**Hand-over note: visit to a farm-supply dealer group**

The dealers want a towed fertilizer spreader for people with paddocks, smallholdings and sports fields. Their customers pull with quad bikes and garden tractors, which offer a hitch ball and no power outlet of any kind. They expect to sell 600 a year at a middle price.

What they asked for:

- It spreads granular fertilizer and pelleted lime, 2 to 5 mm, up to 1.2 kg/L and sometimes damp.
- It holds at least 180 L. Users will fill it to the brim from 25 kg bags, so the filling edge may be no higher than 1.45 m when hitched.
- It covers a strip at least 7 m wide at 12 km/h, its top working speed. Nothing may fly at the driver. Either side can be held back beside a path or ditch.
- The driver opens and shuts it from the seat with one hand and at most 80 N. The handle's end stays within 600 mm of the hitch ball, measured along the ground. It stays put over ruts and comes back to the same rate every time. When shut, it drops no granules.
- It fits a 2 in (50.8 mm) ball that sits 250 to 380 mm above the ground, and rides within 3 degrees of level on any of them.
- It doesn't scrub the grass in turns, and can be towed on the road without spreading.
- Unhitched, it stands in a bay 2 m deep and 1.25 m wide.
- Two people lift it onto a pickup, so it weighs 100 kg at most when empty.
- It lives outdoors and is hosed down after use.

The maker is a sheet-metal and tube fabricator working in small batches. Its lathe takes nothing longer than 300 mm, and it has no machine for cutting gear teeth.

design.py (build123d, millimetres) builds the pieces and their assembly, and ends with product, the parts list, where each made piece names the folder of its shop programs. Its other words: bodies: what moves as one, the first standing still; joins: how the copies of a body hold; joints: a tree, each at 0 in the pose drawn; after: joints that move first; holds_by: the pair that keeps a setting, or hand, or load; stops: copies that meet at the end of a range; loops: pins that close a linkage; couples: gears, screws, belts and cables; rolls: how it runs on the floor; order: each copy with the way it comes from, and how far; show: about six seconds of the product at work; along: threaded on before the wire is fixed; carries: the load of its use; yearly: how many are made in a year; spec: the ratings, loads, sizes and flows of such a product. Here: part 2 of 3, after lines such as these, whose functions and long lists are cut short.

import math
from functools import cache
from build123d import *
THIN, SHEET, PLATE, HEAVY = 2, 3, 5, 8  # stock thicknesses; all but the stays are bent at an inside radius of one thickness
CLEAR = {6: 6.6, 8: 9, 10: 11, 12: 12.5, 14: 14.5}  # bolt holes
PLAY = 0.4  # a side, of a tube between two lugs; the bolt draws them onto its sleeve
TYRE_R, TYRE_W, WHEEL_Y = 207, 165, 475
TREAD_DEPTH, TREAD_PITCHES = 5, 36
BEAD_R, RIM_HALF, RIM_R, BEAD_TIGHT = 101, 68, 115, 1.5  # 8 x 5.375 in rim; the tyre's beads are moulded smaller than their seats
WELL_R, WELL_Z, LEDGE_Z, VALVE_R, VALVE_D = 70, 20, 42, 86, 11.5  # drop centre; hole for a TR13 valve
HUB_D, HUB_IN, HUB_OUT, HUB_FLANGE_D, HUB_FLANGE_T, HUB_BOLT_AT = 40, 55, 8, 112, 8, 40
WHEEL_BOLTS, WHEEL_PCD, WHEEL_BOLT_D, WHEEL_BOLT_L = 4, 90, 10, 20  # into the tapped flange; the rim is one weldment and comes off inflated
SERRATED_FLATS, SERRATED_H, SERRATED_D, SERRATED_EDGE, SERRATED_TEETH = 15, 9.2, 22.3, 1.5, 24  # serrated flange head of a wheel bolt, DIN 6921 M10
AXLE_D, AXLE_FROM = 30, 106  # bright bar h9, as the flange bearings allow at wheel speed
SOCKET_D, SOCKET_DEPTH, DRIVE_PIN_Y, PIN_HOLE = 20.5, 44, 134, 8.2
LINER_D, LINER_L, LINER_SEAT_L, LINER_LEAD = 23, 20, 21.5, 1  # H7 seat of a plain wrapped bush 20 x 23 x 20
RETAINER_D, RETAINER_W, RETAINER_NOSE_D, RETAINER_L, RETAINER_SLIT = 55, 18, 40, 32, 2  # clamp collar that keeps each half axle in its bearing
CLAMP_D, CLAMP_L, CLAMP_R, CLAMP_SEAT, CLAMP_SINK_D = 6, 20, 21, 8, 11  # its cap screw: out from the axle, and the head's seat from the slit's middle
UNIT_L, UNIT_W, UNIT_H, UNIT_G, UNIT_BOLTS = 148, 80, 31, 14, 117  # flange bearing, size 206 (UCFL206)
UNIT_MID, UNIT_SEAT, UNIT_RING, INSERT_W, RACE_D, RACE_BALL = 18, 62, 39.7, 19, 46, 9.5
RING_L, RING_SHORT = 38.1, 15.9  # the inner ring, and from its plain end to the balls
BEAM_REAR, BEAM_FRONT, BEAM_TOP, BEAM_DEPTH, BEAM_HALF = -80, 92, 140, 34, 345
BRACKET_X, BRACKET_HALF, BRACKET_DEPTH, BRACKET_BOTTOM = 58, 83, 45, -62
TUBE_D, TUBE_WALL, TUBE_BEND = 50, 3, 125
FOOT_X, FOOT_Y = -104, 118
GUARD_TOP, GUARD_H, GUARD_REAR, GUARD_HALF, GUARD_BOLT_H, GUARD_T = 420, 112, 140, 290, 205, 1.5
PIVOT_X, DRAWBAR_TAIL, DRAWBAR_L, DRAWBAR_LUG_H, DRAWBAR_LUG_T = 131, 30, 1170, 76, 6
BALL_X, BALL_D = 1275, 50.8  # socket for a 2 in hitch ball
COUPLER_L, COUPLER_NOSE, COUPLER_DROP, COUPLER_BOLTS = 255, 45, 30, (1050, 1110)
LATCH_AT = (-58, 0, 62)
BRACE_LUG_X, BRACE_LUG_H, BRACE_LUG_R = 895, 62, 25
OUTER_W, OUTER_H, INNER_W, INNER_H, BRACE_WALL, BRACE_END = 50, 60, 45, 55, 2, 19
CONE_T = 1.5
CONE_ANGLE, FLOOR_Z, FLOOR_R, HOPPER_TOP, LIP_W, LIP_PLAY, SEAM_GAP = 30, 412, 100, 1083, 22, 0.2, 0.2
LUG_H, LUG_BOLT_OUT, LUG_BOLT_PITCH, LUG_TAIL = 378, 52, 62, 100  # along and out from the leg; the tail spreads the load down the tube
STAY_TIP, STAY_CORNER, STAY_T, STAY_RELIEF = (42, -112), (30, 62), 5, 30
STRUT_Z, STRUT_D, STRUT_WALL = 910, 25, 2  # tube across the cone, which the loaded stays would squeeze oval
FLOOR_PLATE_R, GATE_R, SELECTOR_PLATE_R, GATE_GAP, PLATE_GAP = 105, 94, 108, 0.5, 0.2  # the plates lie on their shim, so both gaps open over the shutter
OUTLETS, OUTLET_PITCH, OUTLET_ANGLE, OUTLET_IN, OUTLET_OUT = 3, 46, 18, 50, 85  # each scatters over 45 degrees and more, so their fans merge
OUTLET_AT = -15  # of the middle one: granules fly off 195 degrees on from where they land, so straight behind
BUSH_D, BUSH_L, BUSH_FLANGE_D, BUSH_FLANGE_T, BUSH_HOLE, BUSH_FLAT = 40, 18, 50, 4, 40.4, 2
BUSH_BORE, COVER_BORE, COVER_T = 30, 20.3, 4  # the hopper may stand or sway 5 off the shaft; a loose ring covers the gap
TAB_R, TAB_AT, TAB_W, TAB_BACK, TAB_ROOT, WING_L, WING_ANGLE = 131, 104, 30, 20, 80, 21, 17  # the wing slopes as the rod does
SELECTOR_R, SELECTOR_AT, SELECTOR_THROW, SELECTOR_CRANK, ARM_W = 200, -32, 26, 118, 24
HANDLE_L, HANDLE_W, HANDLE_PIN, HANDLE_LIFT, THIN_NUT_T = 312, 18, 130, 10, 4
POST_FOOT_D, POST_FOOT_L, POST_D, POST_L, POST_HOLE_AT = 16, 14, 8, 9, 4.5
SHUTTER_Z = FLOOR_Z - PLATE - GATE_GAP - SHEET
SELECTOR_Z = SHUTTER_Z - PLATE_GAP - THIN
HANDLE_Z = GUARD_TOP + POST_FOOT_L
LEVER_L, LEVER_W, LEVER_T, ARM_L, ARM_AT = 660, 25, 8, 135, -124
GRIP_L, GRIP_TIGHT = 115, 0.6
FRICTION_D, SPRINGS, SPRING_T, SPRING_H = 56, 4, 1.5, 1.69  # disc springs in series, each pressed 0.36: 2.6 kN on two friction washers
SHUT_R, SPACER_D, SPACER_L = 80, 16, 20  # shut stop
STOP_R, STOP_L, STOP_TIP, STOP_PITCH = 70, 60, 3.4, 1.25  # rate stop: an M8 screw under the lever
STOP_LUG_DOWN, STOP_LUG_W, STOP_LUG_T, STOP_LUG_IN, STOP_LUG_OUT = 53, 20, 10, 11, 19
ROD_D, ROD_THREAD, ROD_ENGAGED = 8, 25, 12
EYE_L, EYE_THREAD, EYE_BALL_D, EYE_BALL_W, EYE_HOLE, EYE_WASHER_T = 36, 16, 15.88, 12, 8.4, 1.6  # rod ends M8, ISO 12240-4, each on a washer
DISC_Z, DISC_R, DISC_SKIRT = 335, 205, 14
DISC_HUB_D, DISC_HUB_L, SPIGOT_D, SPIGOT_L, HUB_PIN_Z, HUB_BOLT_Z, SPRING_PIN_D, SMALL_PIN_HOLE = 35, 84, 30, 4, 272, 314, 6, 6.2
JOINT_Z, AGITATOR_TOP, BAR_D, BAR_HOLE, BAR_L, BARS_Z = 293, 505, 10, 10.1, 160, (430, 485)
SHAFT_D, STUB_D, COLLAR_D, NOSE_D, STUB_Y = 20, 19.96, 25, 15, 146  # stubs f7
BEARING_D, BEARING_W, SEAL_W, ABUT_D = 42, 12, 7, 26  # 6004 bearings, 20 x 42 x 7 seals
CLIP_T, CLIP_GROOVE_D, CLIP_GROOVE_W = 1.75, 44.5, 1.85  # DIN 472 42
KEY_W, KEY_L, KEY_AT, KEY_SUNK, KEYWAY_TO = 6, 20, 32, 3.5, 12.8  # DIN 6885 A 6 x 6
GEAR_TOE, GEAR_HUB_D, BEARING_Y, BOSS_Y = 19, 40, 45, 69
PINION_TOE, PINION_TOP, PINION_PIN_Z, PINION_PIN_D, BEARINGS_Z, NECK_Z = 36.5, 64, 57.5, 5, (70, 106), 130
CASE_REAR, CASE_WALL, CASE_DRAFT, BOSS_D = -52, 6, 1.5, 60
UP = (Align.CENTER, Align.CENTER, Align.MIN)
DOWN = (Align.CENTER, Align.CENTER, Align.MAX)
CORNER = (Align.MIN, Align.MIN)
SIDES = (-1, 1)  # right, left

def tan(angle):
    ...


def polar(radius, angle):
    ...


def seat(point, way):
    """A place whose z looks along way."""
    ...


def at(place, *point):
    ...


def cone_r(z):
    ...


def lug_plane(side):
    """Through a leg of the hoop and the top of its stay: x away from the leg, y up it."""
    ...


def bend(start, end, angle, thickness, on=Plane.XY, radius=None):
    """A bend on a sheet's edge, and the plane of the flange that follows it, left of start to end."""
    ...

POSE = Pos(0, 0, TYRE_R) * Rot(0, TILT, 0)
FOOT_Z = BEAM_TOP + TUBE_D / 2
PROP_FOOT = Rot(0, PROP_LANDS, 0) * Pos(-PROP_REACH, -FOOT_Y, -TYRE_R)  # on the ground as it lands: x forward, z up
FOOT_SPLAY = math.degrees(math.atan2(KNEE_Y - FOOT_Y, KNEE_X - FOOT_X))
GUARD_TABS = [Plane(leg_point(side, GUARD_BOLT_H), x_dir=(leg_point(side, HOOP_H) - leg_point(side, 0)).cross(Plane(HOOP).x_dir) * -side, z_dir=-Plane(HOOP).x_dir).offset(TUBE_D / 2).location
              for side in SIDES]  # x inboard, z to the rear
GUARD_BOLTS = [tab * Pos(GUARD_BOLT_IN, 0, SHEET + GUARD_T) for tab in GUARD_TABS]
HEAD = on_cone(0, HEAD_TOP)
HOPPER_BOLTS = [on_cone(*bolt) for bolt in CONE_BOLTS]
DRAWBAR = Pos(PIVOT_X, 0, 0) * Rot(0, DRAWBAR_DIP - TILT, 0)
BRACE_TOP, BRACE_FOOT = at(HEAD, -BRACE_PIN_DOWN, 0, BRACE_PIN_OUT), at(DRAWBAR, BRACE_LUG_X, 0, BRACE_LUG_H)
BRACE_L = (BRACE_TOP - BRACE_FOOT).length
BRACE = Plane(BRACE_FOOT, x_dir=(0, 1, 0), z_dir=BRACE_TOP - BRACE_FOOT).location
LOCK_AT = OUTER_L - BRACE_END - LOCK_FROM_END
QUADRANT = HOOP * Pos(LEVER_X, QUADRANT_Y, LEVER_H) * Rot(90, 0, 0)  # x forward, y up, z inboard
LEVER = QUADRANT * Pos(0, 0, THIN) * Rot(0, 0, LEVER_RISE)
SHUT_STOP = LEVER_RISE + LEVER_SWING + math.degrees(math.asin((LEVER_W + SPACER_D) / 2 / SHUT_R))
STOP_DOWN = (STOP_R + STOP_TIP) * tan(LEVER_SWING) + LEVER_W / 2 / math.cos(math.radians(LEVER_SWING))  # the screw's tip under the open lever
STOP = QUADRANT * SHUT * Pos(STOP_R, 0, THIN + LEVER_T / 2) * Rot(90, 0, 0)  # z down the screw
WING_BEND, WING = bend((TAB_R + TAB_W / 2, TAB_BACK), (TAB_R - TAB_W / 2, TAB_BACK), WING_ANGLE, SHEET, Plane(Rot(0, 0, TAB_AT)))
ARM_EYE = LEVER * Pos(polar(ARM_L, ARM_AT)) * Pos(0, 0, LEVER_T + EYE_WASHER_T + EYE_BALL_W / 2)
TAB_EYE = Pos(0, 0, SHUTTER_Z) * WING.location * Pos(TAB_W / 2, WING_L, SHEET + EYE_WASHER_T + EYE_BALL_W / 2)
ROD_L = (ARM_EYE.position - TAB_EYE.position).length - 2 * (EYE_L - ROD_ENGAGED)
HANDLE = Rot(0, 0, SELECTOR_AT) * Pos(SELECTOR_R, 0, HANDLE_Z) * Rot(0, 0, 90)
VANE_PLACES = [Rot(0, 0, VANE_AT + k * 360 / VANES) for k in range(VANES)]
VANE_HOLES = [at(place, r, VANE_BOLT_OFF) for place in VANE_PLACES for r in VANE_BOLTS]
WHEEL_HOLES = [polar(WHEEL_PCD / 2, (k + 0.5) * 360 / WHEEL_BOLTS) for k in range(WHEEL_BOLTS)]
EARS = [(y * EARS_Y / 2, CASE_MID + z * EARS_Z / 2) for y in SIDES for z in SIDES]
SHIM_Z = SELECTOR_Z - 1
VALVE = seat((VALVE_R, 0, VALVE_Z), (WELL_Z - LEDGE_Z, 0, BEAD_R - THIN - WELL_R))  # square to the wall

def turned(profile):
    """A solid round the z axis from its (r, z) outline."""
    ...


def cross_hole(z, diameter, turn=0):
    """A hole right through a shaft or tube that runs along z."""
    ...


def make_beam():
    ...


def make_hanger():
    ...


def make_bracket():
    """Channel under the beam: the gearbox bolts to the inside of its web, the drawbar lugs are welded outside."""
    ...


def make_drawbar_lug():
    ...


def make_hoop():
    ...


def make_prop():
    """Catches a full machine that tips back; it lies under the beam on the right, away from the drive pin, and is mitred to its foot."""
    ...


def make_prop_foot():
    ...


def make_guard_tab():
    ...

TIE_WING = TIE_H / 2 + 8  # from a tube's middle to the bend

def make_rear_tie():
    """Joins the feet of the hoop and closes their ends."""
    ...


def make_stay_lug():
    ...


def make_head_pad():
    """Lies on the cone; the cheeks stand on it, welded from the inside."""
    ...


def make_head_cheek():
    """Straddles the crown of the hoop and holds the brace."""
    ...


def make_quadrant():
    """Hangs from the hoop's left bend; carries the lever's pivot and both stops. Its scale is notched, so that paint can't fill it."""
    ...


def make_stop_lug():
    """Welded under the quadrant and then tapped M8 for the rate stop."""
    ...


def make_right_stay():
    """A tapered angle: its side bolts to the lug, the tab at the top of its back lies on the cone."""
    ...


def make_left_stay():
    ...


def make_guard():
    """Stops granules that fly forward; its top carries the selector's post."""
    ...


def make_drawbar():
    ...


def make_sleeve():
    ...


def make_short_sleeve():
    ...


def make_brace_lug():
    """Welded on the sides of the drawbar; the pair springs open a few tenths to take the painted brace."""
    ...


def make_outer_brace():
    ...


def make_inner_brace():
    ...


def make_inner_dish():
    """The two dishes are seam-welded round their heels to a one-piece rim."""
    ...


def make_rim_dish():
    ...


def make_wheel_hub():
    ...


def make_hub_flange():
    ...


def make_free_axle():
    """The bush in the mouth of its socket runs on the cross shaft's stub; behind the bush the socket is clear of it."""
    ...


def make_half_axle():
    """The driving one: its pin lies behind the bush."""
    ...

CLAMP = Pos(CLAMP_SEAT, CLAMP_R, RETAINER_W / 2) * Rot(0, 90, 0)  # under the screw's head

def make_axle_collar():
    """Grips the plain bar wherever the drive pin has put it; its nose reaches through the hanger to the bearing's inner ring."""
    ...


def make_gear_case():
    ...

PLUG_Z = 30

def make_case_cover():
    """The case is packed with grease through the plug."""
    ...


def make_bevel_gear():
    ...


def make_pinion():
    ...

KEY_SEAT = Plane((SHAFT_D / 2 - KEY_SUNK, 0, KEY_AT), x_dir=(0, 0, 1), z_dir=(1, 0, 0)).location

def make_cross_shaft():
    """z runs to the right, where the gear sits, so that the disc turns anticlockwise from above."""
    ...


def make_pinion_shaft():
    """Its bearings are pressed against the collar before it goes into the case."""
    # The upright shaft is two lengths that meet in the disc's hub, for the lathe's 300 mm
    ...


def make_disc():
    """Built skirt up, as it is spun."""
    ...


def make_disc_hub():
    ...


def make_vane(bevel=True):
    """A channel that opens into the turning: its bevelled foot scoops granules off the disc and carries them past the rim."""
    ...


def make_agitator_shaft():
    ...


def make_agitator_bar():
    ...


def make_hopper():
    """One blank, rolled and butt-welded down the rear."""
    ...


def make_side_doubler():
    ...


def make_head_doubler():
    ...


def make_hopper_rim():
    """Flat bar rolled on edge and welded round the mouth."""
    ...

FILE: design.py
STRUT_HALF = math.sqrt((cone_r(STRUT_Z) - (CONE_T + SHEET) / math.cos(math.radians(CONE_ANGLE))) ** 2 - (STRUT_D / 2) ** 2) - 0.2

def make_hopper_strut():
    """Built along z, with x up; its ends are mitred to the doublers, which close them when they are welded all round."""
    with BuildPart() as strut:
        with BuildSketch():
            Circle(STRUT_D / 2)
            Circle(STRUT_D / 2 - STRUT_WALL, mode=Mode.SUBTRACT)
        extrude(amount=STRUT_HALF + STRUT_D, both=True)
        for side in SIDES:
            split(bisect_by=Plane((0, 0, side * STRUT_HALF), z_dir=(tan(CONE_ANGLE), 0, -side)))
    return strut.part


def sector(angle, inside, outside):
    """An opening about the x axis."""
    with BuildSketch() as opening:
        with BuildLine():
            inner, outer = (CenterArc((0, 0), r, -angle / 2, angle) for r in (inside, outside))
            Line(inner @ 0, outer @ 0)
            Line(inner @ 1, outer @ 1)
        make_face()
        fillet(opening.vertices(), 2.5)
    return opening.sketch


def outlets():
    return [Rot(0, 0, OUTLET_AT + (k - (OUTLETS - 1) / 2) * OUTLET_PITCH) * sector(OUTLET_ANGLE, OUTLET_IN, OUTLET_OUT) for k in range(OUTLETS)]


def make_floor_plate():
    with BuildPart() as floor:
        with BuildSketch():
            Circle(FLOOR_PLATE_R)
            Circle(BUSH_HOLE / 2, mode=Mode.SUBTRACT)
            with Locations((0, BUSH_FLAT - BUSH_HOLE / 2)):  # keys the bush
                Rectangle(BUSH_HOLE, BUSH_FLAT, align=(Align.CENTER, Align.MAX))
            add(outlets(), mode=Mode.SUBTRACT)
        extrude(amount=PLATE)
    return floor.part


def make_shutter():
    """Its tab has a wing that is bent up to the slope of the rod, so that nothing hangs toward the vanes."""
    tip = TAB_R + TAB_W / 2
    with BuildPart() as shutter:
        with BuildSketch():
            Circle(GATE_R)
            with Locations(Rot(0, 0, TAB_AT)):
                Polygon((TAB_ROOT / 2, TAB_BACK), (tip, TAB_BACK), (tip, TAB_BACK + TAB_W), (TAB_ROOT / 2, TAB_ROOT), align=None)
            Circle(BUSH_HOLE / 2, mode=Mode.SUBTRACT)
            add(outlets(), mode=Mode.SUBTRACT)
        extrude(amount=SHEET)
        add(WING_BEND)
        with BuildSketch(WING):
            Rectangle(TAB_W, WING_L, align=CORNER)
            with Locations((TAB_W / 2, WING_L)):
                Circle(TAB_W / 2)
                Circle(EYE_HOLE / 2, mode=Mode.SUBTRACT)
        extrude(amount=SHEET)
    return shutter.part


def make_selector():
    """In the middle it leaves all outlets open; turned either way it covers an outer one. Its arm is cranked over the guard."""
    arm, rise = Plane(Rot(0, 0, SELECTOR_AT)), HANDLE_Z - THIN_NUT_T - THIN - SELECTOR_Z - 3 * THIN
    reach = SELECTOR_R - SELECTOR_CRANK - 3 * THIN
    with BuildPart() as selector:
        with BuildSketch():
            Circle(SELECTOR_PLATE_R)
            Circle(BUSH_HOLE / 2, mode=Mode.SUBTRACT)
            add(Rot(0, 0, OUTLET_AT) * sector((OUTLETS - 1) * OUTLET_PITCH + OUTLET_ANGLE + 4, OUTLET_IN - 2, OUTLET_OUT + 2), mode=Mode.SUBTRACT)
        extrude(amount=THIN)
        with BuildSketch(arm), Locations((GATE_R, 0)):
            Rectangle(SELECTOR_CRANK - GATE_R, ARM_W, align=(Align.MIN, Align.CENTER))
        extrude(amount=THIN)
        corner, riser = bend((SELECTOR_CRANK, ARM_W / 2), (SELECTOR_CRANK, -ARM_W / 2), 90, THIN, arm)
        add(corner)
        with BuildSketch(riser):
            Rectangle(ARM_W, rise, align=CORNER)
        extrude(amount=THIN)
        corner, end = bend((0, rise), (ARM_W, rise), -90, THIN, riser)
        add(corner)
        with BuildSketch(end):
            Rectangle(ARM_W, reach, align=CORNER)
            with Locations((ARM_W / 2, reach)):
                Circle(ARM_W / 2)
                Circle(CLEAR[8] / 2, mode=Mode.SUBTRACT)
        extrude(amount=THIN)
    return selector.part


def make_selector_handle():
    """Three holes for the post on the guard: spread to one side, to both, to the other. It rises on its pivot bolt to clear the post."""
    pin = Vector(SELECTOR_R, HANDLE_PIN)
    holes = [(pin - polar(SELECTOR_R, k * SELECTOR_THROW)).length for k in (-1, 0, 1)]
    with BuildPart() as handle:
        with BuildSketch():
            SlotCenterPoint((HANDLE_L / 2 - 2, 0), (-4, 0), HANDLE_W)
            with Locations(*[(x, 0) for x in (0, *holes)]):
                Circle(CLEAR[8] / 2, mode=Mode.SUBTRACT)
        extrude(amount=SHEET)
    return handle.part


POST = [(0, -POST_FOOT_L - GUARD_T), (POST_D / 2, -POST_FOOT_L - GUARD_T), (POST_D / 2, -POST_FOOT_L), (POST_FOOT_D / 2, -POST_FOOT_L), (POST_FOOT_D / 2, 0),
        (POST_D / 2, 0), (POST_D / 2, POST_L - 1), (POST_D / 2 - 1, POST_L), (0, POST_L)]


def make_selector_post():
    with BuildPart() as post:
        add(turned(POST))
        add(cross_hole(POST_HOLE_AT, 2), mode=Mode.SUBTRACT)
    return post.part


BUSH_GROOVE_D, BUSH_GROOVE_TOP = 37.5, SHIM_Z - FLOOR_Z  # DIN 471 40


def make_floor_bush():
    """Shutter and selector turn on its outside; the agitator shaft passes through without touching."""
    with BuildPart() as bush:
        Cylinder(BUSH_FLANGE_D / 2, BUSH_FLANGE_T, align=UP)
        Cylinder(BUSH_D / 2, BUSH_L, align=DOWN)
        chamfer(bush.edges().group_by(Axis.Z)[0], 1)
        Cylinder(BUSH_BORE / 2, 3 * BUSH_L, mode=Mode.SUBTRACT)
        with BuildSketch(Plane.XY.offset(BUSH_GROOVE_TOP)):
            Circle(BUSH_D)
            Circle(BUSH_GROOVE_D / 2, mode=Mode.SUBTRACT)
        extrude(amount=-CLIP_GROOVE_W, mode=Mode.SUBTRACT)
        with Locations((0, BUSH_FLAT - BUSH_D / 2)):
            Box(BUSH_D, BUSH_FLAT, BUSH_L, align=(Align.CENTER, Align.MAX, Align.MAX), mode=Mode.SUBTRACT)
    return bush.part


def make_dust_cover():
    """Floats with the shaft on the bush's flange, under the lower agitator bar."""
    return ring(COVER_BORE, BUSH_FLANGE_D, COVER_T)


def make_lever():
    with BuildPart() as lever:
        with BuildSketch() as outline:
            Circle(FRICTION_D / 2)
            Rectangle(LEVER_L - 3, LEVER_W, align=(Align.MIN, Align.CENTER))
            SlotCenterPoint(polar(ARM_L / 2, ARM_AT), polar(ARM_L, ARM_AT), LEVER_W)
            fillet([v for v in outline.vertices() if Vector(v).length < FRICTION_D], 10)
            fillet(outline.vertices().group_by(Axis.X)[-1], 3)
            with Locations(*[(LEVER_L - GRIP_L * k / 4, side * LEVER_W / 2) for k in (1, 2, 3) for side in SIDES]):  # barbs for the grip
                Polygon((0, -2), (0, 2), (-10, 0), align=None, mode=Mode.SUBTRACT)
            Circle(CLEAR[12] / 2, mode=Mode.SUBTRACT)
            with Locations(polar(ARM_L, ARM_AT)):
                Circle(EYE_HOLE / 2, mode=Mode.SUBTRACT)
        extrude(amount=LEVER_T)
    return lever.part


def make_pressure_plate():
    """Bears on the outer friction washer. Its tail slides on the shut stop, so the lever can't work the pivot bolt loose."""
    with BuildPart() as plate:
        with BuildSketch():
            Circle(FRICTION_D / 2)
            SlotCenterPoint((SHUT_R / 2, 0), (SHUT_R, 0), 2 * SPACER_D)
            Circle(CLEAR[12] / 2, mode=Mode.SUBTRACT)
            with Locations((SHUT_R, 0)):
                Circle(SPACER_D / 2 + PLAY, mode=Mode.SUBTRACT)
        extrude(amount=PLATE)
    return plate.part


def ring(bore, outside, height):
    with BuildPart() as part:
        with BuildSketch():
            Circle(outside / 2)
            Circle(bore / 2, mode=Mode.SUBTRACT)
        extrude(amount=height)
    return part.part


def make_friction_washer():
    return ring(CLEAR[12], FRICTION_D, THIN)

def make_spacer():
    return ring(PIN_HOLE, SPACER_D, SPACER_L)


def make_link_rod():
    """Straight between its rod ends, and threaded M8 into each: half a turn of one shifts the shutter 0.6."""
    with BuildPart() as rod:
        Cylinder(ROD_D / 2, ROD_L, align=UP)
    return rod.part


# ---------------------------------------------------------------- bought parts

HEXAGONS = {6: (10, 4, 5.2, 7), 8: (13, 5.3, 6.8, 9.2), 10: (16, 6.4, 8.4, 11.4), 12: (18, 7.5, 10.8, 14.4), 14: (21, 8.8, 12.8, 17)}  # flats, head, nut, nut with insert


def hexagon(flats, height):
    with BuildPart() as part:
        with BuildSketch():
            RegularPolygon(flats / 2, 6, major_radius=False)
        extrude(amount=height)
        Cone(flats * 0.49 + 1.7 * height, flats * 0.49, height, align=UP, mode=Mode.INTERSECT)
    return part.part


@cache
def make_bolt(d, length):
    with BuildPart() as bolt:
        Cylinder(d / 2, length, align=DOWN)
        chamfer(bolt.edges().group_by(Axis.Z)[0], 0.6)
        add(hexagon(*HEXAGONS[d][:2]))
    return bolt.part

def make_wheel_bolt():
    """The teeth under its flange bite the bare dish and keep it from turning back."""
    with BuildPart() as bolt:
        add(hexagon(SERRATED_FLATS, SERRATED_H))
        add(turned([(0, 0), (SERRATED_D / 2, 0), (SERRATED_D / 2, SERRATED_EDGE), (SERRATED_FLATS / 2, 2 * SERRATED_EDGE), (0, 2 * SERRATED_EDGE)]))
        with PolarLocations(SERRATED_D / 2, SERRATED_TEETH):
            Box(SERRATED_D - SERRATED_FLATS, 0.5, 0.5, rotation=(45, 0, 0), mode=Mode.SUBTRACT)
        Cylinder(WHEEL_BOLT_D / 2, WHEEL_BOLT_L, align=DOWN)
        chamfer(bolt.edges().group_by(Axis.Z)[0], 0.6)
    return bolt.part


def make_cap_screw():
    """ISO 4762 M6."""
    with BuildPart() as screw:
        Cylinder(CLAMP_D / 2, CLAMP_L, align=DOWN)
        Cylinder(5, CLAMP_D, align=UP)
        chamfer(screw.edges().group_by(Axis.Z)[0] + screw.edges().group_by(Axis.Z)[-1], 0.6)
        with BuildSketch(Plane.XY.offset(CLAMP_D)):
            RegularPolygon(2.5, 6, major_radius=False)
        extrude(amount=-3.3, mode=Mode.SUBTRACT)
    return screw.part


@cache
def make_lock_nut(d):
    flats, _, body, height = HEXAGONS[d]
    with BuildPart() as nut:
        add(hexagon(flats, body))
        with Locations((0, 0, body)):
            Cone(flats * 0.47, flats * 0.4, height - body, align=UP)
        Cylinder(d / 2, height, align=UP, mode=Mode.SUBTRACT)
    return nut.part


def make_thin_nut():
    with BuildPart() as nut:
        add(hexagon(HEXAGONS[8][0], THIN_NUT_T))
        Cylinder(4, THIN_NUT_T, align=UP, mode=Mode.SUBTRACT)
    return nut.part


def make_wing_screw():
    with BuildPart() as screw:
        Cylinder(4, STOP_L, align=DOWN)
        chamfer(screw.edges().group_by(Axis.Z)[0], 4 - STOP_TIP)
        with BuildSketch(Plane.XZ) as wings:
            Polygon((-6, 3), (6, 3), (20, 13), (17, 20), (10, 20), (5, 10), (-5, 10), (-10, 20), (-17, 20), (-20, 13), align=None)
            fillet([v for v in wings.vertices() if v.Y > 12], 3)
        extrude(amount=1.5, both=True)
        Cone(8, 6.5, 10.4, align=UP)
    return screw.part


def make_knurled_nut():
    with BuildPart() as nut:
        add(ring(8, 16, 2))
        with Locations((0, 0, 2)):
            add(ring(8, 30, 6))
        with PolarLocations(15, 24):
            Box(1.2, 1.2, 20, rotation=(0, 0, 45), mode=Mode.SUBTRACT)
    return nut.part


def make_rod_end():
    """The ball's bore lies along y, the shank along -z."""
    with BuildPart() as eye:
        Cylinder(11, 9, rotation=(90, 0, 0))
        fillet(eye.edges().filter_by(GeomType.CIRCLE), 1.35)
        with Locations((0, 0, -EYE_L)):
            Cylinder(6.25, EYE_L - EYE_BALL_D / 4 - 5.5, align=UP)
        with BuildSketch(Plane.XY.offset(-EYE_L)):
            RegularPolygon(7, 6, major_radius=False)
        extrude(amount=5)
        with Locations((0, 0, -EYE_L)):
            Cylinder(ROD_D / 2, EYE_THREAD, align=UP, mode=Mode.SUBTRACT)
        with Locations((0, 4.5), (0, -4.5)):
            Cylinder(8.86, 0.9, rotation=(90, 0, 0), mode=Mode.SUBTRACT)
        Sphere(EYE_BALL_D / 2 + 0.03, mode=Mode.SUBTRACT)
    return eye.part


def make_rod_end_ball():
    with BuildPart() as ball:
        Sphere(EYE_BALL_D / 2)
        Box(EYE_BALL_D, EYE_BALL_W, EYE_BALL_D, mode=Mode.INTERSECT)
        Cylinder(4, EYE_BALL_W, rotation=(90, 0, 0), mode=Mode.SUBTRACT)
    return ball.part


def make_axle_bush():
    with BuildPart() as bush:
        add(ring(SHAFT_D, LINER_D, LINER_L))
        chamfer(bush.edges().filter_by(GeomType.CIRCLE), 0.3)
        Box(0.28, LINER_D, 3 * LINER_L, align=(Align.CENTER, Align.MAX, Align.CENTER), mode=Mode.SUBTRACT)  # the joint of its strip
    return bush.part


def make_key():
    with BuildPart() as key:
        with BuildSketch():
            SlotOverall(KEY_L, KEY_W)
        extrude(amount=KEY_W)
    return key.part


def make_plug():
    with BuildPart() as plug:
        Cylinder(5, 8, align=DOWN)
        Cylinder(7, 3, align=UP)
        with BuildSketch(Plane.XY.offset(3)):
            RegularPolygon(2.5, 6, major_radius=False)
        extrude(amount=-5, mode=Mode.SUBTRACT)
    return plug.part


def make_clevis_pin(d, length, head_d, head_h, hole, end):
    with BuildPart() as pin:
        Cylinder(d / 2, length, align=DOWN)
        Cylinder(head_d / 2, head_h, align=UP)
        chamfer(pin.edges().group_by(Axis.Z)[0] + pin.edges().group_by(Axis.Z)[-1], 1)
        add(cross_hole(end - length, hole), mode=Mode.SUBTRACT)
    return pin.part


def make_r_clip(d, length, pin):
    """Its straight leg lies along x, through the pin at the origin."""
    grip, loop, turn, y = (pin + d) / 2 + 0.05, 2.4 * d, 2 * d, 3.2 * d
    x = math.sqrt((grip + turn) ** 2 - y**2)
    back = -x - math.sqrt((turn + loop) ** 2 - (y - loop) ** 2)
    f, g, tip = loop / (loop + turn), grip / (grip + turn), length + back - loop - d / 2
    with BuildPart() as clip:
        with BuildLine() as wire:
            leg = Line((tip, 0), (back, 0))
            for point in ((back - f * (x + back), loop + f * (y - loop)), (-g * x, g * y), (g * x, g * y), (x + 0.77 * turn, y - 0.64 * turn)):
                leg = TangentArc(leg @ 1, point, tangent=leg % 1)
        with BuildSketch(Plane((tip, 0, 0), z_dir=(-1, 0, 0))):
            Circle(d / 2)
        sweep(path=wire.line)
    return clip.part


def make_lock_washer():
    """Serrated, pressed flat."""
    with BuildPart() as washer:
        add(ring(8.4, 15, LOCK_WASHER_T))
        with PolarLocations(7.5, 14):
            Box(3.4, 0.5, LOCK_WASHER_T, align=UP, mode=Mode.SUBTRACT)
    return washer.part


def make_spring_pin(d, length):
    with BuildPart() as pin:
        Cylinder(d / 2, length, align=DOWN)
        chamfer(pin.edges().filter_by(GeomType.CIRCLE), 0.2 * d, 0.1 * d)
        Cylinder(0.3 * d, length, align=DOWN, mode=Mode.SUBTRACT)
        Box(0.12 * d, d, length, align=(Align.CENTER, Align.MAX, Align.MAX), mode=Mode.SUBTRACT)
    return pin.part


def make_shaft_circlip(groove, thickness, width, lug, lug_width, gap, hole):
    inner, across = groove / 2, (gap + lug_width) / 2
    with BuildPart() as clip:
        with BuildSketch() as flat:
            with Locations((0, 0.2 * width)):
                Circle(inner + 0.8 * width)
            with Locations((-across, -0.6 * inner), (across, -0.6 * inner)):
                Rectangle(lug_width, inner + lug, align=(Align.CENTER, Align.MAX))
            Circle(inner + lug, mode=Mode.INTERSECT)
            Circle(inner, mode=Mode.SUBTRACT)
            Rectangle(gap, inner + 2 * lug, align=(Align.CENTER, Align.MAX), mode=Mode.SUBTRACT)
            fillet(flat.vertices(), 0.15 * width)
            with Locations(*[(side * across, -math.sqrt((inner + lug - hole) ** 2 - across**2)) for side in SIDES]):
                Circle(hole / 2, mode=Mode.SUBTRACT)
        extrude(amount=thickness)
    return clip.part


def make_bore_circlip(width=4.1, lug=5.9, gap=7.1, hole=2.5):
    outer = CLIP_GROOVE_D / 2
    reach, across = outer - lug + hole, gap / 2 + hole
    turn = math.asin(across / reach)
    with BuildPart() as clip:
        with BuildSketch() as flat:
            Circle(outer + width)
            with Locations((0, -0.2 * width)):
                Circle(outer - 0.8 * width, mode=Mode.SUBTRACT)
            with Locations(Rot(0, 0, math.degrees(turn)) * Pos(-gap / 4, -outer)):
                Rectangle(2 * hole + gap / 2, 2 * lug)
            mirror(about=Plane.YZ)
            Circle(outer, mode=Mode.INTERSECT)
            Rectangle(gap, 2 * outer, align=(Align.CENTER, Align.MAX), mode=Mode.SUBTRACT)
            fillet(flat.vertices(), 0.2 * width)
            with Locations(*[(side * across, -reach * math.cos(turn)) for side in SIDES]):
                Circle(hole / 2, mode=Mode.SUBTRACT)
        extrude(amount=CLIP_T)
    return clip.part


def make_seal():
    """The lip looks toward the grease, along +z."""
    r, outside = SHAFT_D / 2, BEARING_D / 2
    return turned([(r, 0), (outside - 0.5, 0), (outside, 0.7), (outside, 6.3), (outside - 0.5, SEAL_W), (outside - 2.5, SEAL_W), (outside - 2.5, 2),
                   (r + 2.5, 2), (r + 2.5, 6.6), (r + 1.6, 6.6), (r, 5), (r + 1.4, 2), (r, 0.7)])


def make_disc_spring():
    """DIN 2093 A25, 2.05 high when free."""
    return turned([(6.1, SPRING_H - SPRING_T), (12.5, 0), (12.5, SPRING_T), (6.1, SPRING_H)])


def make_unit_housing():
    with BuildPart() as housing:
        with BuildSketch():
            Circle(UNIT_W / 2)
            with GridLocations(UNIT_BOLTS, 0, 2, 1):
                Circle((UNIT_L - UNIT_BOLTS) / 2)
            make_hull()
        extrude(amount=UNIT_G)
        fillet(housing.edges().group_by(Axis.Z)[-1], 1.5)
        with Locations((0, 0, UNIT_G)):
            Cone(UNIT_W / 2 - 2, 0.46 * UNIT_W, UNIT_H - UNIT_G, align=UP)
        with Locations(Pos(0, 0, (UNIT_G + UNIT_H) / 2 + 1) * Rot(0, 0, -50) * Rot(0, 90, 0)):  # grease nipple
            Cylinder(3.5, UNIT_W / 2 + 4, align=UP)
            Cylinder(2.2, UNIT_W / 2 + 8, align=UP)
        with Locations((0, 0, UNIT_MID)):
            Sphere(UNIT_SEAT / 2 + 0.05, mode=Mode.SUBTRACT)  # the insert swivels in this seat
        Box(UNIT_SEAT + 0.1, INSERT_W + 0.6, UNIT_MID, align=UP, mode=Mode.SUBTRACT)
        Cylinder(0.43 * UNIT_W, 0.7 * UNIT_G, mode=Mode.SUBTRACT)
        with GridLocations(UNIT_BOLTS, 0, 2, 1):
            Cylinder(8, 3 * UNIT_G, mode=Mode.SUBTRACT)
    return housing.part


def make_unit_insert():
    with BuildPart() as outer:
        Sphere(UNIT_SEAT / 2)
        Cylinder(UNIT_SEAT, INSERT_W, mode=Mode.INTERSECT)
        Cylinder(UNIT_RING / 2 + 0.05, INSERT_W, mode=Mode.SUBTRACT)
        with Locations((0, 0, -INSERT_W / 2), (0, 0, INSERT_W / 2)):
            Cylinder(0.2 * UNIT_RING + 0.3 * UNIT_SEAT, 2.4, mode=Mode.SUBTRACT)  # seals
        Torus(RACE_D / 2, RACE_BALL / 2)  # the row of balls
    return Pos(0, 0, UNIT_MID) * outer.part


GRUB_L = 6
GRUB_SEATS = [Pos(0, 0, 35) * Rot(0, 0, turn) * Pos(AXLE_D / 2 + GRUB_L, 0, 0) * Rot(0, 90, 0) for turn in (-100, 20)]


def make_unit_ring():
    """The inner ring; its two grub screws hold the half axle."""
    with BuildPart() as inner:
        with Locations((0, 0, UNIT_MID - RING_SHORT)):
            Cylinder(UNIT_RING / 2, RING_L, align=UP)
        chamfer(inner.edges().filter_by(GeomType.CIRCLE), 0.6)
        Cylinder(AXLE_D / 2, 3 * RING_L, mode=Mode.SUBTRACT)
        with Locations((0, 0, UNIT_MID)):
            Torus(RACE_D / 2, RACE_BALL / 2 + 0.05, mode=Mode.SUBTRACT)
        with Locations(*GRUB_SEATS):
            Cylinder(3, GRUB_L + 1, align=DOWN, mode=Mode.SUBTRACT)
    return inner.part


def make_grub_screw():
    with BuildPart() as screw:
        Cylinder(3, GRUB_L, align=DOWN)
        chamfer(screw.edges().group_by(Axis.Z)[0], 0.6)
        with BuildSketch():
            RegularPolygon(1.5, 6, major_radius=False)
        extrude(amount=-2.4, mode=Mode.SUBTRACT)
    return screw.part


def make_tyre():
    """Turf tyre with its inner tube and valve."""
    half, crown, bead = TYRE_W / 2, TYRE_R - TREAD_DEPTH, BEAD_R - BEAD_TIGHT
    with BuildSketch() as section:
        with BuildLine():
            Polyline((RIM_R + 1, RIM_HALF), (BEAD_R + 4, RIM_HALF), (bead, RIM_HALF - 6), (bead, LEDGE_Z + 4), (BEAD_R, LEDGE_Z - THIN), (VALVE_R - 8, WELL_Z + THIN), (VALVE_R - 8, 0), (crown, 0))
            tread = TangentArc((crown, 0), (crown - 5, half - 27), tangent=(0, 1))
            shoulder = TangentArc(tread @ 1, (crown - 24, half - 3), tangent=tread % 1)
            wall = ThreePointArc(shoulder @ 1, (crown - 52, half), (RIM_R + 4, RIM_HALF + 9))
            Line(wall @ 1, (RIM_R + 1, RIM_HALF))
        make_face()
        mirror(about=Plane.XZ)
    with BuildPart() as blocks:  # one pitch of seven staggered rows
        for row, (r, y, lean) in enumerate(((TYRE_R - 0.5, 0, 0), (TYRE_R - 1.5, 22, 4), (TYRE_R - 3.5, 44, 9), (TYRE_R - 10, 66, 32))):
            for side in SIDES if row else (1,):
                with BuildSketch(Plane(Rot(0, 0, row % 2 * 180 / TREAD_PITCHES) * Pos(r, 0, side * y) * Rot(0, 90 - side * lean, 0))):
                    Polygon((-6, -15), (6, -15), (12, 0), (6, 15), (-6, 15), (-12, 0), align=None)
                extrude(amount=-TREAD_DEPTH - 4)
    with BuildPart() as tyre:
        with BuildSketch(Plane.XZ):
            add(section.sketch)
            with Locations(((crown + BEAD_R) / 2 - 2, 0)):
                RectangleRounded(crown - BEAD_R - 14, TYRE_W - 20, 38, mode=Mode.SUBTRACT)
        revolve(axis=Axis.Z)
        with Locations(VALVE * Pos(0, 0, -7)):
            Cone(5.65, 4, 36, align=UP)
        with PolarLocations(0, TREAD_PITCHES):
            add(blocks.part)
    return tyre.part


def make_coupler():
    """Pressed body for a 2 in ball and a 50 mm tongue, about the ball's centre; the jaw is drawn shut."""
    inside, lx = TUBE_D / 2 + PLAY, LATCH_AT[0]
    with BuildPart() as body:
        with BuildSketch(Plane.YZ.offset(-COUPLER_L)) as channel, Locations((0, -COUPLER_DROP)):
            Rectangle(2 * (inside + SHEET), COUPLER_DROP + inside + SHEET, align=(Align.CENTER, Align.MIN))
            fillet(channel.vertices().group_by(Axis.Y)[-1], 12)
        extrude(amount=COUPLER_L)
        with BuildSketch(Plane.XZ) as dome:
            Polygon((0, -COUPLER_DROP), (36, -COUPLER_DROP), (33, 38), (0, 38), align=None)
            fillet(dome.vertices().group_by(Axis.Y)[-1].sort_by(Axis.X)[-1], 30)
        revolve(axis=Axis.Z)
        with BuildSketch(Plane.XY.offset(-COUPLER_DROP)):  # the skirt
            Circle(COUPLER_NOSE)
            Polygon((0, -COUPLER_NOSE), (0, COUPLER_NOSE), (-110, COUPLER_NOSE), (-150, inside), (-150, -inside), (-110, -COUPLER_NOSE), align=None)
        extrude(amount=SHEET)
        with BuildSketch(Plane.XZ) as hump:  # over the jaw's bolt and spring
            Polygon((lx - 95, 20), (lx + 48, 20), (lx + 22, 50), (lx - 50, 50), align=None)
            fillet(hump.vertices().group_by(Axis.Y)[-1], 20)
        extrude(amount=17, both=True)
        with BuildSketch(Plane.XZ), Locations((lx, LATCH_AT[2] - 10)):
            SlotCenterToCenter(20, 18, rotation=90)
        extrude(amount=8, both=True)
        with Locations(LATCH_AT):
            Cylinder(4, 30, rotation=(90, 0, 0))
        with BuildSketch(Plane.YZ.offset(-COUPLER_L)) as hollow, Locations((0, -COUPLER_DROP)):
            Rectangle(2 * inside, COUPLER_DROP + inside, align=(Align.CENTER, Align.MIN))
            fillet(hollow.vertices().group_by(Axis.Y)[-1], 9)
        extrude(amount=COUPLER_L - 34, mode=Mode.SUBTRACT)
        Sphere(BALL_D / 2 + 0.3, mode=Mode.SUBTRACT)
        Cylinder(BALL_D / 2 - 3, COUPLER_DROP, align=DOWN, mode=Mode.SUBTRACT)
        with Locations(*[(x - BALL_X, 0, 0) for x in COUPLER_BOLTS]):
            Cylinder(CLEAR[12] / 2, 2 * TUBE_D, rotation=(90, 0, 0), mode=Mode.SUBTRACT)
    return body.part


def make_coupler_latch():
    with BuildPart() as latch:
        with BuildSketch(Plane.XZ) as side:
            Polygon((11, -9), (11, 13), (-50, 13), (-125, 2), (-125, -8), (-50, -12), (-15, -12), align=None)
            fillet(side.vertices(), 4)
            Circle(4.15, mode=Mode.SUBTRACT)
        extrude(amount=12, both=True)
        with BuildSketch(Plane.XZ):
            Polygon((20, -20), (20, 10), (-50, 10), (-130, -1.5), (-130, -20), align=None)
        extrude(amount=9, both=True, mode=Mode.SUBTRACT)
    return latch.part


def make_grip():
    """Finger grip for 25 x 8 flat bar; it ends at x = 0."""
    with BuildPart() as grip:
        with BuildSketch(Plane.YZ), Locations((-2, 0)):
            RectangleRounded(LEVER_W + 11, LEVER_T + 8, 5)
        extrude(amount=-GRIP_L)
        fillet(grip.edges().group_by(Axis.X)[-1], 2)
        with Locations(*[(-20 - 21 * k, -LEVER_W / 2 - 18) for k in range(5)]):
            Cylinder(14, 4 * LEVER_T, mode=Mode.SUBTRACT)
        with Locations((-3, 0)):
            Box(GRIP_L, LEVER_W - GRIP_TIGHT, LEVER_T - GRIP_TIGHT, align=(Align.MAX, Align.CENTER, Align.CENTER), mode=Mode.SUBTRACT)
    return grip.part


# ---------------------------------------------------------------- where the copies sit

FLIP = Rot(180, 0, 0)
UPRIGHT = Rot(90, 0, 0)  # a plate's y up, its faces to the sides
FACING = Plane.YZ.location  # a plate's y up, its z forward
AXLE = {side: Plane((0, 0, 0), x_dir=(side, 0, 0), z_dir=(0, side, 0)).location for side in SIDES}  # z outward
WHEELS = [AXLE[side] * Pos(0, 0, WHEEL_Y) for side in SIDES]
UNITS = [AXLE[side] * Pos(0, 0, BEAM_HALF + HEAVY) * Rot(0, 0, 90) for side in SIDES]
GRUBS = [unit * place for unit in UNITS for place in GRUB_SEATS]
CROSS_BEARINGS = [AXLE[side] * Pos(0, 0, BEARING_Y) for side in SIDES]
BEARINGS = CROSS_BEARINGS + [Pos(0, 0, z) for z in BEARINGS_Z]
CLIPS = [*[place * Pos(0, 0, BEARING_W) for place in CROSS_BEARINGS], BEARINGS[2] * Pos(0, 0, -CLIP_T), BEARINGS[3] * Pos(0, 0, BEARING_W)]
SEALS = [*[AXLE[side] * Pos(0, 0, BOSS_Y - 1) * FLIP for side in SIDES], Pos(0, 0, NECK_Z - 1) * FLIP]
SPACER = QUADRANT * Pos(polar(SHUT_R, SHUT_STOP))
STOP_LUG = STOP * Pos(0, 0, STOP_LUG_DOWN)
SOCKETS = [AXLE[side] * Pos(0, 0, AXLE_FROM) for side in SIDES]
COLLARS = [unit * Rot(0, 0, -90) * Pos(0, 0, UNIT_MID - RING_SHORT - RETAINER_L) for unit in UNITS]  # against the inner rings
DOUBLERS = [Rot(0, 0, side * 90) for side in SIDES]
DRIVE_PIN = seat((AXLE_D / 2, DRIVE_PIN_Y, 0), (1, 0, 0))
SELECTOR_POST = HANDLE * Pos(HANDLE_PIN, 0)
PIN_CLIPS = [DRIVE_PIN * Pos(0, 0, -31.5), SELECTOR_POST * Pos(0, 0, POST_HOLE_AT)]
LUG_GAP = TUBE_D / 2 + PLAY + DRAWBAR_LUG_T / 2
TIE_X = FOOT_X + TIE_WING * math.sin(math.radians(FOOT_SPLAY)) + 2 * SHEET * (1 - math.cos(math.radians(FOOT_SPLAY)))
PRESSURE_PLATE = QUADRANT * Pos(0, 0, 2 * THIN + LEVER_T) * Rot(0, 0, SHUT_STOP)
SPRING_SEATS = [PRESSURE_PLATE * Pos(0, 0, PLATE + (k + k % 2) * SPRING_H) * Rot(180 * (k % 2), 0, 0) for k in range(SPRINGS)]
PIVOT_WASHER = PRESSURE_PLATE * Pos(0, 0, PLATE + SPRINGS * SPRING_H)
WASHER_M12, WASHER_M10, PIN_WASHER_T, LOCK_WASHER_T, SEALING_T = 3, 2.5, 2, 0.8, 1
WASHER_SEATS = [CONE_T + doubler + 0.3 for doubler in (PLATE, *4 * [SHEET])]  # under the cone's outside: a flat washer rests on its rim in the hollow doubler


def across(point, grip):
    """A bolt from the right side through a point of the middle plane."""
    return seat(point - Vector(0, grip / 2, 0), (0, -1, 0)), grip


EYE_WASHERS = [eye * Pos(0, 0, -EYE_BALL_W / 2 - EYE_WASHER_T) for eye in (ARM_EYE, TAB_EYE)]
HOPPER_WASHERS = [place * Pos(0, 0, -depth) * FLIP for place, depth in zip(HOPPER_BOLTS, WASHER_SEATS)]

# Bolted joints: thread, length, and each bolt's seat with the grip to its nut
BOLTS = {
    "Bearing": (14, 45, [(unit * Pos(k * UNIT_BOLTS / 2, 0, UNIT_G), UNIT_G + HEAVY) for unit in UNITS for k in SIDES]),
    "Hub": (8, 55, [(wheel * Pos(HUB_D / 2, 0, -HUB_BOLT_AT) * Rot(0, 90, 0), HUB_D) for wheel in WHEELS]),
    "Vane": (6, 12, [(Pos(p) * Pos(0, 0, DISC_Z + THIN), 2 * THIN) for p in VANE_HOLES]),
    "Disc": (6, 45, [(seat((-DISC_HUB_D / 2, 0, HUB_BOLT_Z), (-1, 0, 0)), DISC_HUB_D)]),
    "Guard": (8, 16, [(place, SHEET + GUARD_T) for place in GUARD_BOLTS]),
    "Stay": (10, 30, [(lug_plane(side).location * Pos(LUG_BOLT_OUT, k * LUG_BOLT_PITCH / 2, side * STAY_T) * Rot(90 - 90 * side, 0, 0), STAY_T + HEAVY) for side in SIDES for k in SIDES]),
    "Hopper": (10, 30, [(place * Pos(0, 0, WASHER_M10), WASHER_M10 + WASHER_SEATS[k] + (STAY_T if k else PLATE)) for k, place in enumerate(HOPPER_WASHERS)]),
    "Drawbar": (12, 80, [across(DRAWBAR.position, 2 * LUG_GAP + DRAWBAR_LUG_T), across(BRACE_FOOT, TUBE_D + 2 * PLATE), across(BRACE_TOP, INNER_W + 2 * (PLAY + PLATE)),
                         *[across(at(DRAWBAR, x, 0), TUBE_D + 2 * (PLAY + SHEET)) for x in COUPLER_BOLTS]]),
    "Handle": (8, 30, [(HANDLE * Pos(0, 0, -THIN_NUT_T - THIN) * FLIP, THIN + THIN_NUT_T + SHEET + HANDLE_LIFT)]),  # a pivot, clamped to the selector by a thin nut
    "Pivot": (12, 55, [(PIVOT_WASHER * Pos(0, 0, WASHER_M12), HEAVY + 2 * THIN + LEVER_T + PLATE + SPRINGS * SPRING_H + WASHER_M12)]),
    "Shut stop": (8, 40, [(SPACER * Pos(0, 0, SPACER_L), SPACER_L + HEAVY)]),
    "Arm": (8, 35, [(ARM_EYE * Pos(0, 0, EYE_BALL_W / 2), EYE_BALL_W + EYE_WASHER_T + LEVER_T)]),
    "Tab": (8, 30, [(EYE_WASHERS[1] * Pos(0, 0, -SHEET) * FLIP, EYE_BALL_W + EYE_WASHER_T + SHEET)]),
}
CASE_SEATS = [seat((x, y, z), (x, 0, 0)) for x in (CASE_REAR - PLATE, BRACKET_X + PLATE) for y, z in EARS]  # cover, then mounting
CASE_SCREWS = [place * Pos(0, 0, LOCK_WASHER_T) for place in CASE_SEATS]
PLUG_SEAT = seat((CASE_REAR - PLATE, 0, PLUG_Z), (-1, 0, 0))
ROD_ENDS = [Plane(eye.position, x_dir=(other.position - eye.position).cross(Plane(eye).z_dir), z_dir=eye.position - other.position).location
            for eye, other in ((ARM_EYE, TAB_EYE), (TAB_EYE, ARM_EYE))]
ROD_NUTS = [end * Pos(0, 0, -EYE_L) * FLIP for end in ROD_ENDS]
SLEEVES = [across(point, TUBE_D)[0] * FLIP for point in (DRAWBAR.position, *[at(DRAWBAR, x, 0) for x in COUPLER_BOLTS], BRACE_FOOT)]
BRACE_PIN = across(at(BRACE, 0, 0, LOCK_AT), OUTER_W + 2 * PIN_WASHER_T)[0]
BRACE_WASHERS = [BRACE_PIN * Pos(0, 0, -PIN_WASHER_T), BRACE_PIN * Pos(0, 0, -PIN_WASHER_T - OUTER_W) * FLIP]
BRACE_CLIP = BRACE_PIN * Pos(0, 0, -55.5)


def bolts(name):
    d, length, joints = BOLTS[name]
    return [POSE * place * make_bolt(d, length) for place, _ in joints]


def nuts(name):
    d, _, joints = BOLTS[name]
    return [POSE * place * Pos(0, 0, -grip) * FLIP * make_lock_nut(d) for place, grip in joints]


def placed(piece, places):
    return [POSE * place * piece for place in places]


if __name__ == "__main__":
    assembly = Compound(children=[
        POSE * Pos((BEAM_FRONT + BEAM_REAR) / 2, 0, BEAM_TOP - PLATE) * make_beam(),  # Beam-1
        *placed(make_hanger(), [Pos(0, side * (BEAM_HALF + HEAVY / 2)) * UPRIGHT for side in SIDES]),  # Hanger
        POSE * Pos(BRACKET_X, 0) * FACING * make_bracket(),  # Gearbox bracket-1
        *placed(make_drawbar_lug(), [Pos(PIVOT_X, side * LUG_GAP) * UPRIGHT for side in SIDES]),  # Drawbar lug
        POSE * make_hoop(),  # Hoop-1
        POSE * Pos(TIE_X, 0, FOOT_Z) * Rot(0, 0, 180) * FACING * make_rear_tie(),  # Rear tie-1
        POSE * make_prop(),  # Prop-1
        POSE * PROP_FOOT * make_prop_foot(),  # Prop foot-1
        *placed(make_stay_lug(), [lug_plane(side).location * Pos(0, 0, -side * HEAVY / 2) for side in SIDES]),  # Stay lug
        *placed(make_head_cheek(), [HEAD * Pos(0, side * (INNER_W / 2 + PLAY + PLATE / 2)) * UPRIGHT for side in SIDES]),  # Head cheek
        POSE * HEAD * make_head_pad(),  # Head pad-1
        POSE * QUADRANT * make_quadrant(),  # Quadrant-1
        POSE * STOP_LUG * make_stop_lug(),  # Stop lug-1
        *placed(make_guard_tab(), GUARD_TABS),  # Guard tab
        POSE * make_right_stay(),  # Right stay-1
        POSE * make_left_stay(),  # Left stay-1
        POSE * Pos(0, 0, GUARD_TOP) * make_guard(),  # Guard-1
        POSE * DRAWBAR * FACING * make_drawbar(),  # Drawbar-1
        *placed(make_brace_lug(), [DRAWBAR * Pos(BRACE_LUG_X, side * (TUBE_D + PLATE) / 2, BRACE_LUG_H) * UPRIGHT for side in SIDES]),  # Brace lug
        POSE * BRACE * make_outer_brace(),  # Outer brace-1
        POSE * BRACE * Pos(0, 0, BRACE_L) * make_inner_brace(),  # Inner brace-1
        *placed(make_sleeve(), SLEEVES),  # Sleeve
        POSE * across(BRACE_TOP, INNER_W)[0] * FLIP * make_short_sleeve(),  # Short sleeve-1
        POSE * BRACE_PIN * make_clevis_pin(10, 60, 18, 4, 3.2, 4.5),  # Brace pin-1
        *placed(ring(10.5, 20, PIN_WASHER_T), BRACE_WASHERS),  # Brace washer
        POSE * BRACE_CLIP * make_r_clip(2, 41, 10),  # Brace clip-1
        POSE * DRAWBAR * Pos(BALL_X, 0) * make_coupler(),  # Coupler-1
        POSE * DRAWBAR * Pos(BALL_X, 0) * Pos(LATCH_AT) * make_coupler_latch(),  # Coupler latch-1
        *placed(make_tyre(), WHEELS),  # Tyre
        *placed(make_rim_dish(), WHEELS),  # Rim dish
        *placed(make_inner_dish(), [wheel * FLIP for wheel in WHEELS]),  # Inner dish
        *placed(make_wheel_hub(), WHEELS),  # Wheel hub
        *placed(make_hub_flange(), [wheel * Pos(0, 0, -THIN - HUB_FLANGE_T) for wheel in WHEELS]),  # Hub flange
        *placed(make_wheel_bolt(), [wheel * Pos(hole) * Pos(0, 0, THIN) for wheel in WHEELS for hole in WHEEL_HOLES]),  # Wheel bolt
        POSE * SOCKETS[0] * make_free_axle(),  # Free axle-1
        POSE * SOCKETS[1] * make_half_axle(),  # Half axle-1
        *placed(make_axle_bush(), SOCKETS),  # Axle bush
        *placed(make_axle_collar(), COLLARS),  # Axle collar
        *placed(make_cap_screw(), [collar * CLAMP for collar in COLLARS]),  # Collar screw
        *placed(make_unit_housing(), UNITS),  # Flange bearing
        *placed(make_unit_insert(), UNITS),  # Flange bearing insert
        *placed(make_unit_ring(), UNITS),  # Flange bearing ring
        *placed(make_grub_screw(), GRUBS),  # Grub screw
        POSE * DRIVE_PIN * make_clevis_pin(8, 35, 14, 3, 2, 3.5),  # Drive pin-1
        POSE * SELECTOR_POST * make_selector_post(),  # Selector post-1
        *placed(make_r_clip(1.6, 36, 8), PIN_CLIPS),  # R-clip
        POSE * make_gear_case(),  # Gear case-1
        POSE * Pos(CASE_REAR - PLATE, 0) * FACING * make_case_cover(),  # Case cover-1
        POSE * PLUG_SEAT * ring(10.2, 14, SEALING_T),  # Sealing ring-1
        POSE * PLUG_SEAT * Pos(0, 0, SEALING_T) * make_plug(),  # Fill plug-1
        POSE * AXLE[-1] * make_cross_shaft(),  # Cross shaft-1
        POSE * AXLE[-1] * make_bevel_gear(),  # Bevel gear-1
        POSE * make_pinion(),  # Pinion-1
        POSE * make_pinion_shaft(),  # Pinion shaft-1
        POSE * AXLE[-1] * KEY_SEAT * make_key(),  # Gear key-1
        POSE * seat((ABUT_D / 2 - 1, 0, PINION_PIN_Z), (1, 0, 0)) * make_spring_pin(PINION_PIN_D, ABUT_D - 2),  # Pinion pin-1
        *placed(ring(27.6, BEARING_D, BEARING_W), BEARINGS),  # Bearing outer ring
        *placed(ring(SHAFT_D, 27, BEARING_W), BEARINGS),  # Bearing inner ring
        *placed(make_bore_circlip(), CLIPS),  # Bore circlip
        *placed(make_seal(), SEALS),  # Shaft seal
        *placed(make_bolt(8, 20), CASE_SCREWS[:4]),  # Cover screw
        *placed(make_bolt(8, 20), CASE_SCREWS[4:]),  # Mounting screw
        *placed(make_lock_washer(), CASE_SEATS),  # Lock washer
        POSE * Pos(0, 0, DISC_Z) * FLIP * make_disc(),  # Disc-1
        POSE * Pos(0, 0, DISC_Z - THIN) * make_disc_hub(),  # Disc hub-1
        POSE * seat((DISC_HUB_D / 2, 0, HUB_PIN_Z), (1, 0, 0)) * make_spring_pin(SPRING_PIN_D, DISC_HUB_D),  # Disc pin-1
        *placed(make_vane(), [Pos(0, 0, DISC_Z) * place for place in VANE_PLACES]),  # Vane
        POSE * make_agitator_shaft(),  # Agitator shaft-1
        *placed(make_agitator_bar(), [Pos(0, 0, z) * Rot(0, 0, 90 * k) * FACING for k, z in enumerate(BARS_Z)]),  # Agitator bar
        POSE * make_hopper(),  # Hopper-1
        POSE * Pos(0, 0, HOPPER_TOP - 1) * make_hopper_rim(),  # Hopper rim-1
        *placed(make_side_doubler(), DOUBLERS),  # Side doubler
        POSE * make_head_doubler(),  # Head doubler-1
        POSE * Plane((0, 0, STRUT_Z), x_dir=(0, 0, 1), z_dir=(0, 1, 0)).location * make_hopper_strut(),  # Hopper strut-1
        *placed(ring(10.5, 30, WASHER_M10), HOPPER_WASHERS),  # Hopper washer
        POSE * Pos(0, 0, FLOOR_Z - PLATE) * make_floor_plate(),  # Floor plate-1
        POSE * Pos(0, 0, FLOOR_Z) * make_floor_bush(),  # Floor bush-1
        POSE * Pos(0, 0, FLOOR_Z + BUSH_FLANGE_T) * make_dust_cover(),  # Dust cover-1
        POSE * Pos(0, 0, SHUTTER_Z) * make_shutter(),  # Shutter-1
        POSE * Pos(0, 0, SELECTOR_Z) * make_selector(),  # Selector-1
        POSE * Pos(0, 0, SHIM_Z) * ring(BUSH_D + 0.1, 50, 1),  # Gate shim-1
        POSE * Pos(0, 0, SHIM_Z - CLIP_T) * make_shaft_circlip(BUSH_GROOVE_D, CLIP_T, 4.4, 6, 5, 5.6, 2.5),  # Gate circlip-1
        POSE * HANDLE * make_selector_handle(),  # Selector handle-1
        POSE * HANDLE * Pos(0, 0, -THIN_NUT_T) * make_thin_nut(),  # Handle thin nut-1
        POSE * LEVER * make_lever(),  # Lever-1
        POSE * LEVER * Pos(LEVER_L, 0, LEVER_T / 2) * make_grip(),  # Grip-1
        *placed(make_friction_washer(), [QUADRANT * Pos(0, 0, z) for z in (0, THIN + LEVER_T)]),  # Friction washer
        POSE * PRESSURE_PLATE * make_pressure_plate(),  # Pressure plate-1
        *placed(make_disc_spring(), SPRING_SEATS),  # Disc spring

        POSE * PIVOT_WASHER * ring(13, 37, WASHER_M12),  # Pivot washer-1
        POSE * SPACER * make_spacer(),  # Spacer-1

        POSE * STOP * Pos(0, 0, STOP_DOWN + STOP_L) * make_wing_screw(),  # Rate stop bolt-1
        POSE * STOP_LUG * Pos(0, 0, STOP_LUG_T) * make_knurled_nut(),  # Rate stop nut-1
        POSE * ROD_NUTS[0] * Pos(0, 0, -ROD_ENGAGED) * make_link_rod(),  # Link rod-1
        *placed(make_thin_nut(), ROD_NUTS),  # Rod nut
        *placed(make_rod_end(), ROD_ENDS),  # Rod end
        *placed(make_rod_end_ball(), [ARM_EYE * UPRIGHT, TAB_EYE * UPRIGHT]),  # Rod end ball
        *placed(ring(EYE_HOLE, 16, EYE_WASHER_T), EYE_WASHERS),  # Eye washer
        *bolts("Bearing"),  # Bearing bolt
        *nuts("Bearing"),  # Bearing nut
        *bolts("Hub"),  # Hub bolt
        *nuts("Hub"),  # Hub nut
        *bolts("Vane"),  # Vane bolt
        *nuts("Vane"),  # Vane nut
        *bolts("Disc"),  # Disc bolt
        *nuts("Disc"),  # Disc nut
        *bolts("Guard"),  # Guard bolt
        *nuts("Guard"),  # Guard nut
        *bolts("Stay"),  # Stay bolt
        *nuts("Stay"),  # Stay nut
        *bolts("Hopper"),  # Hopper bolt
        *nuts("Hopper"),  # Hopper nut
        *bolts("Drawbar"),  # Drawbar bolt
        *nuts("Drawbar"),  # Drawbar nut
        *bolts("Handle"),  # Handle bolt
        *nuts("Handle"),  # Handle nut
        *bolts("Pivot"),  # Pivot bolt
        *nuts("Pivot"),  # Pivot nut
        *bolts("Shut stop"),  # Shut stop bolt
        *nuts("Shut stop"),  # Shut stop nut
        *bolts("Arm"),  # Arm bolt
        *nuts("Arm"),  # Arm nut
        *bolts("Tab"),  # Tab bolt
        *nuts("Tab"),  # Tab nut
    ])


def copies(*names):
    """Every copy of these pieces."""
    return [f"{name}-{k + 1}" for name in names for k in range(COUNTS.get(name, 1))]


def fasteners(*names):
    return copies(*[f"{name} {kind}" for name in names for kind in ("bolt", "nut")])


def point(place):
    return list((POSE * place).position)


def way(place):
    """The direction of a place's z, as the machine stands."""
    return list(Plane(POSE * place).z_dir)


def put(names, place, travel):
    return {"put": [names] if isinstance(names, str) else names, "from": way(place), "travel": travel}
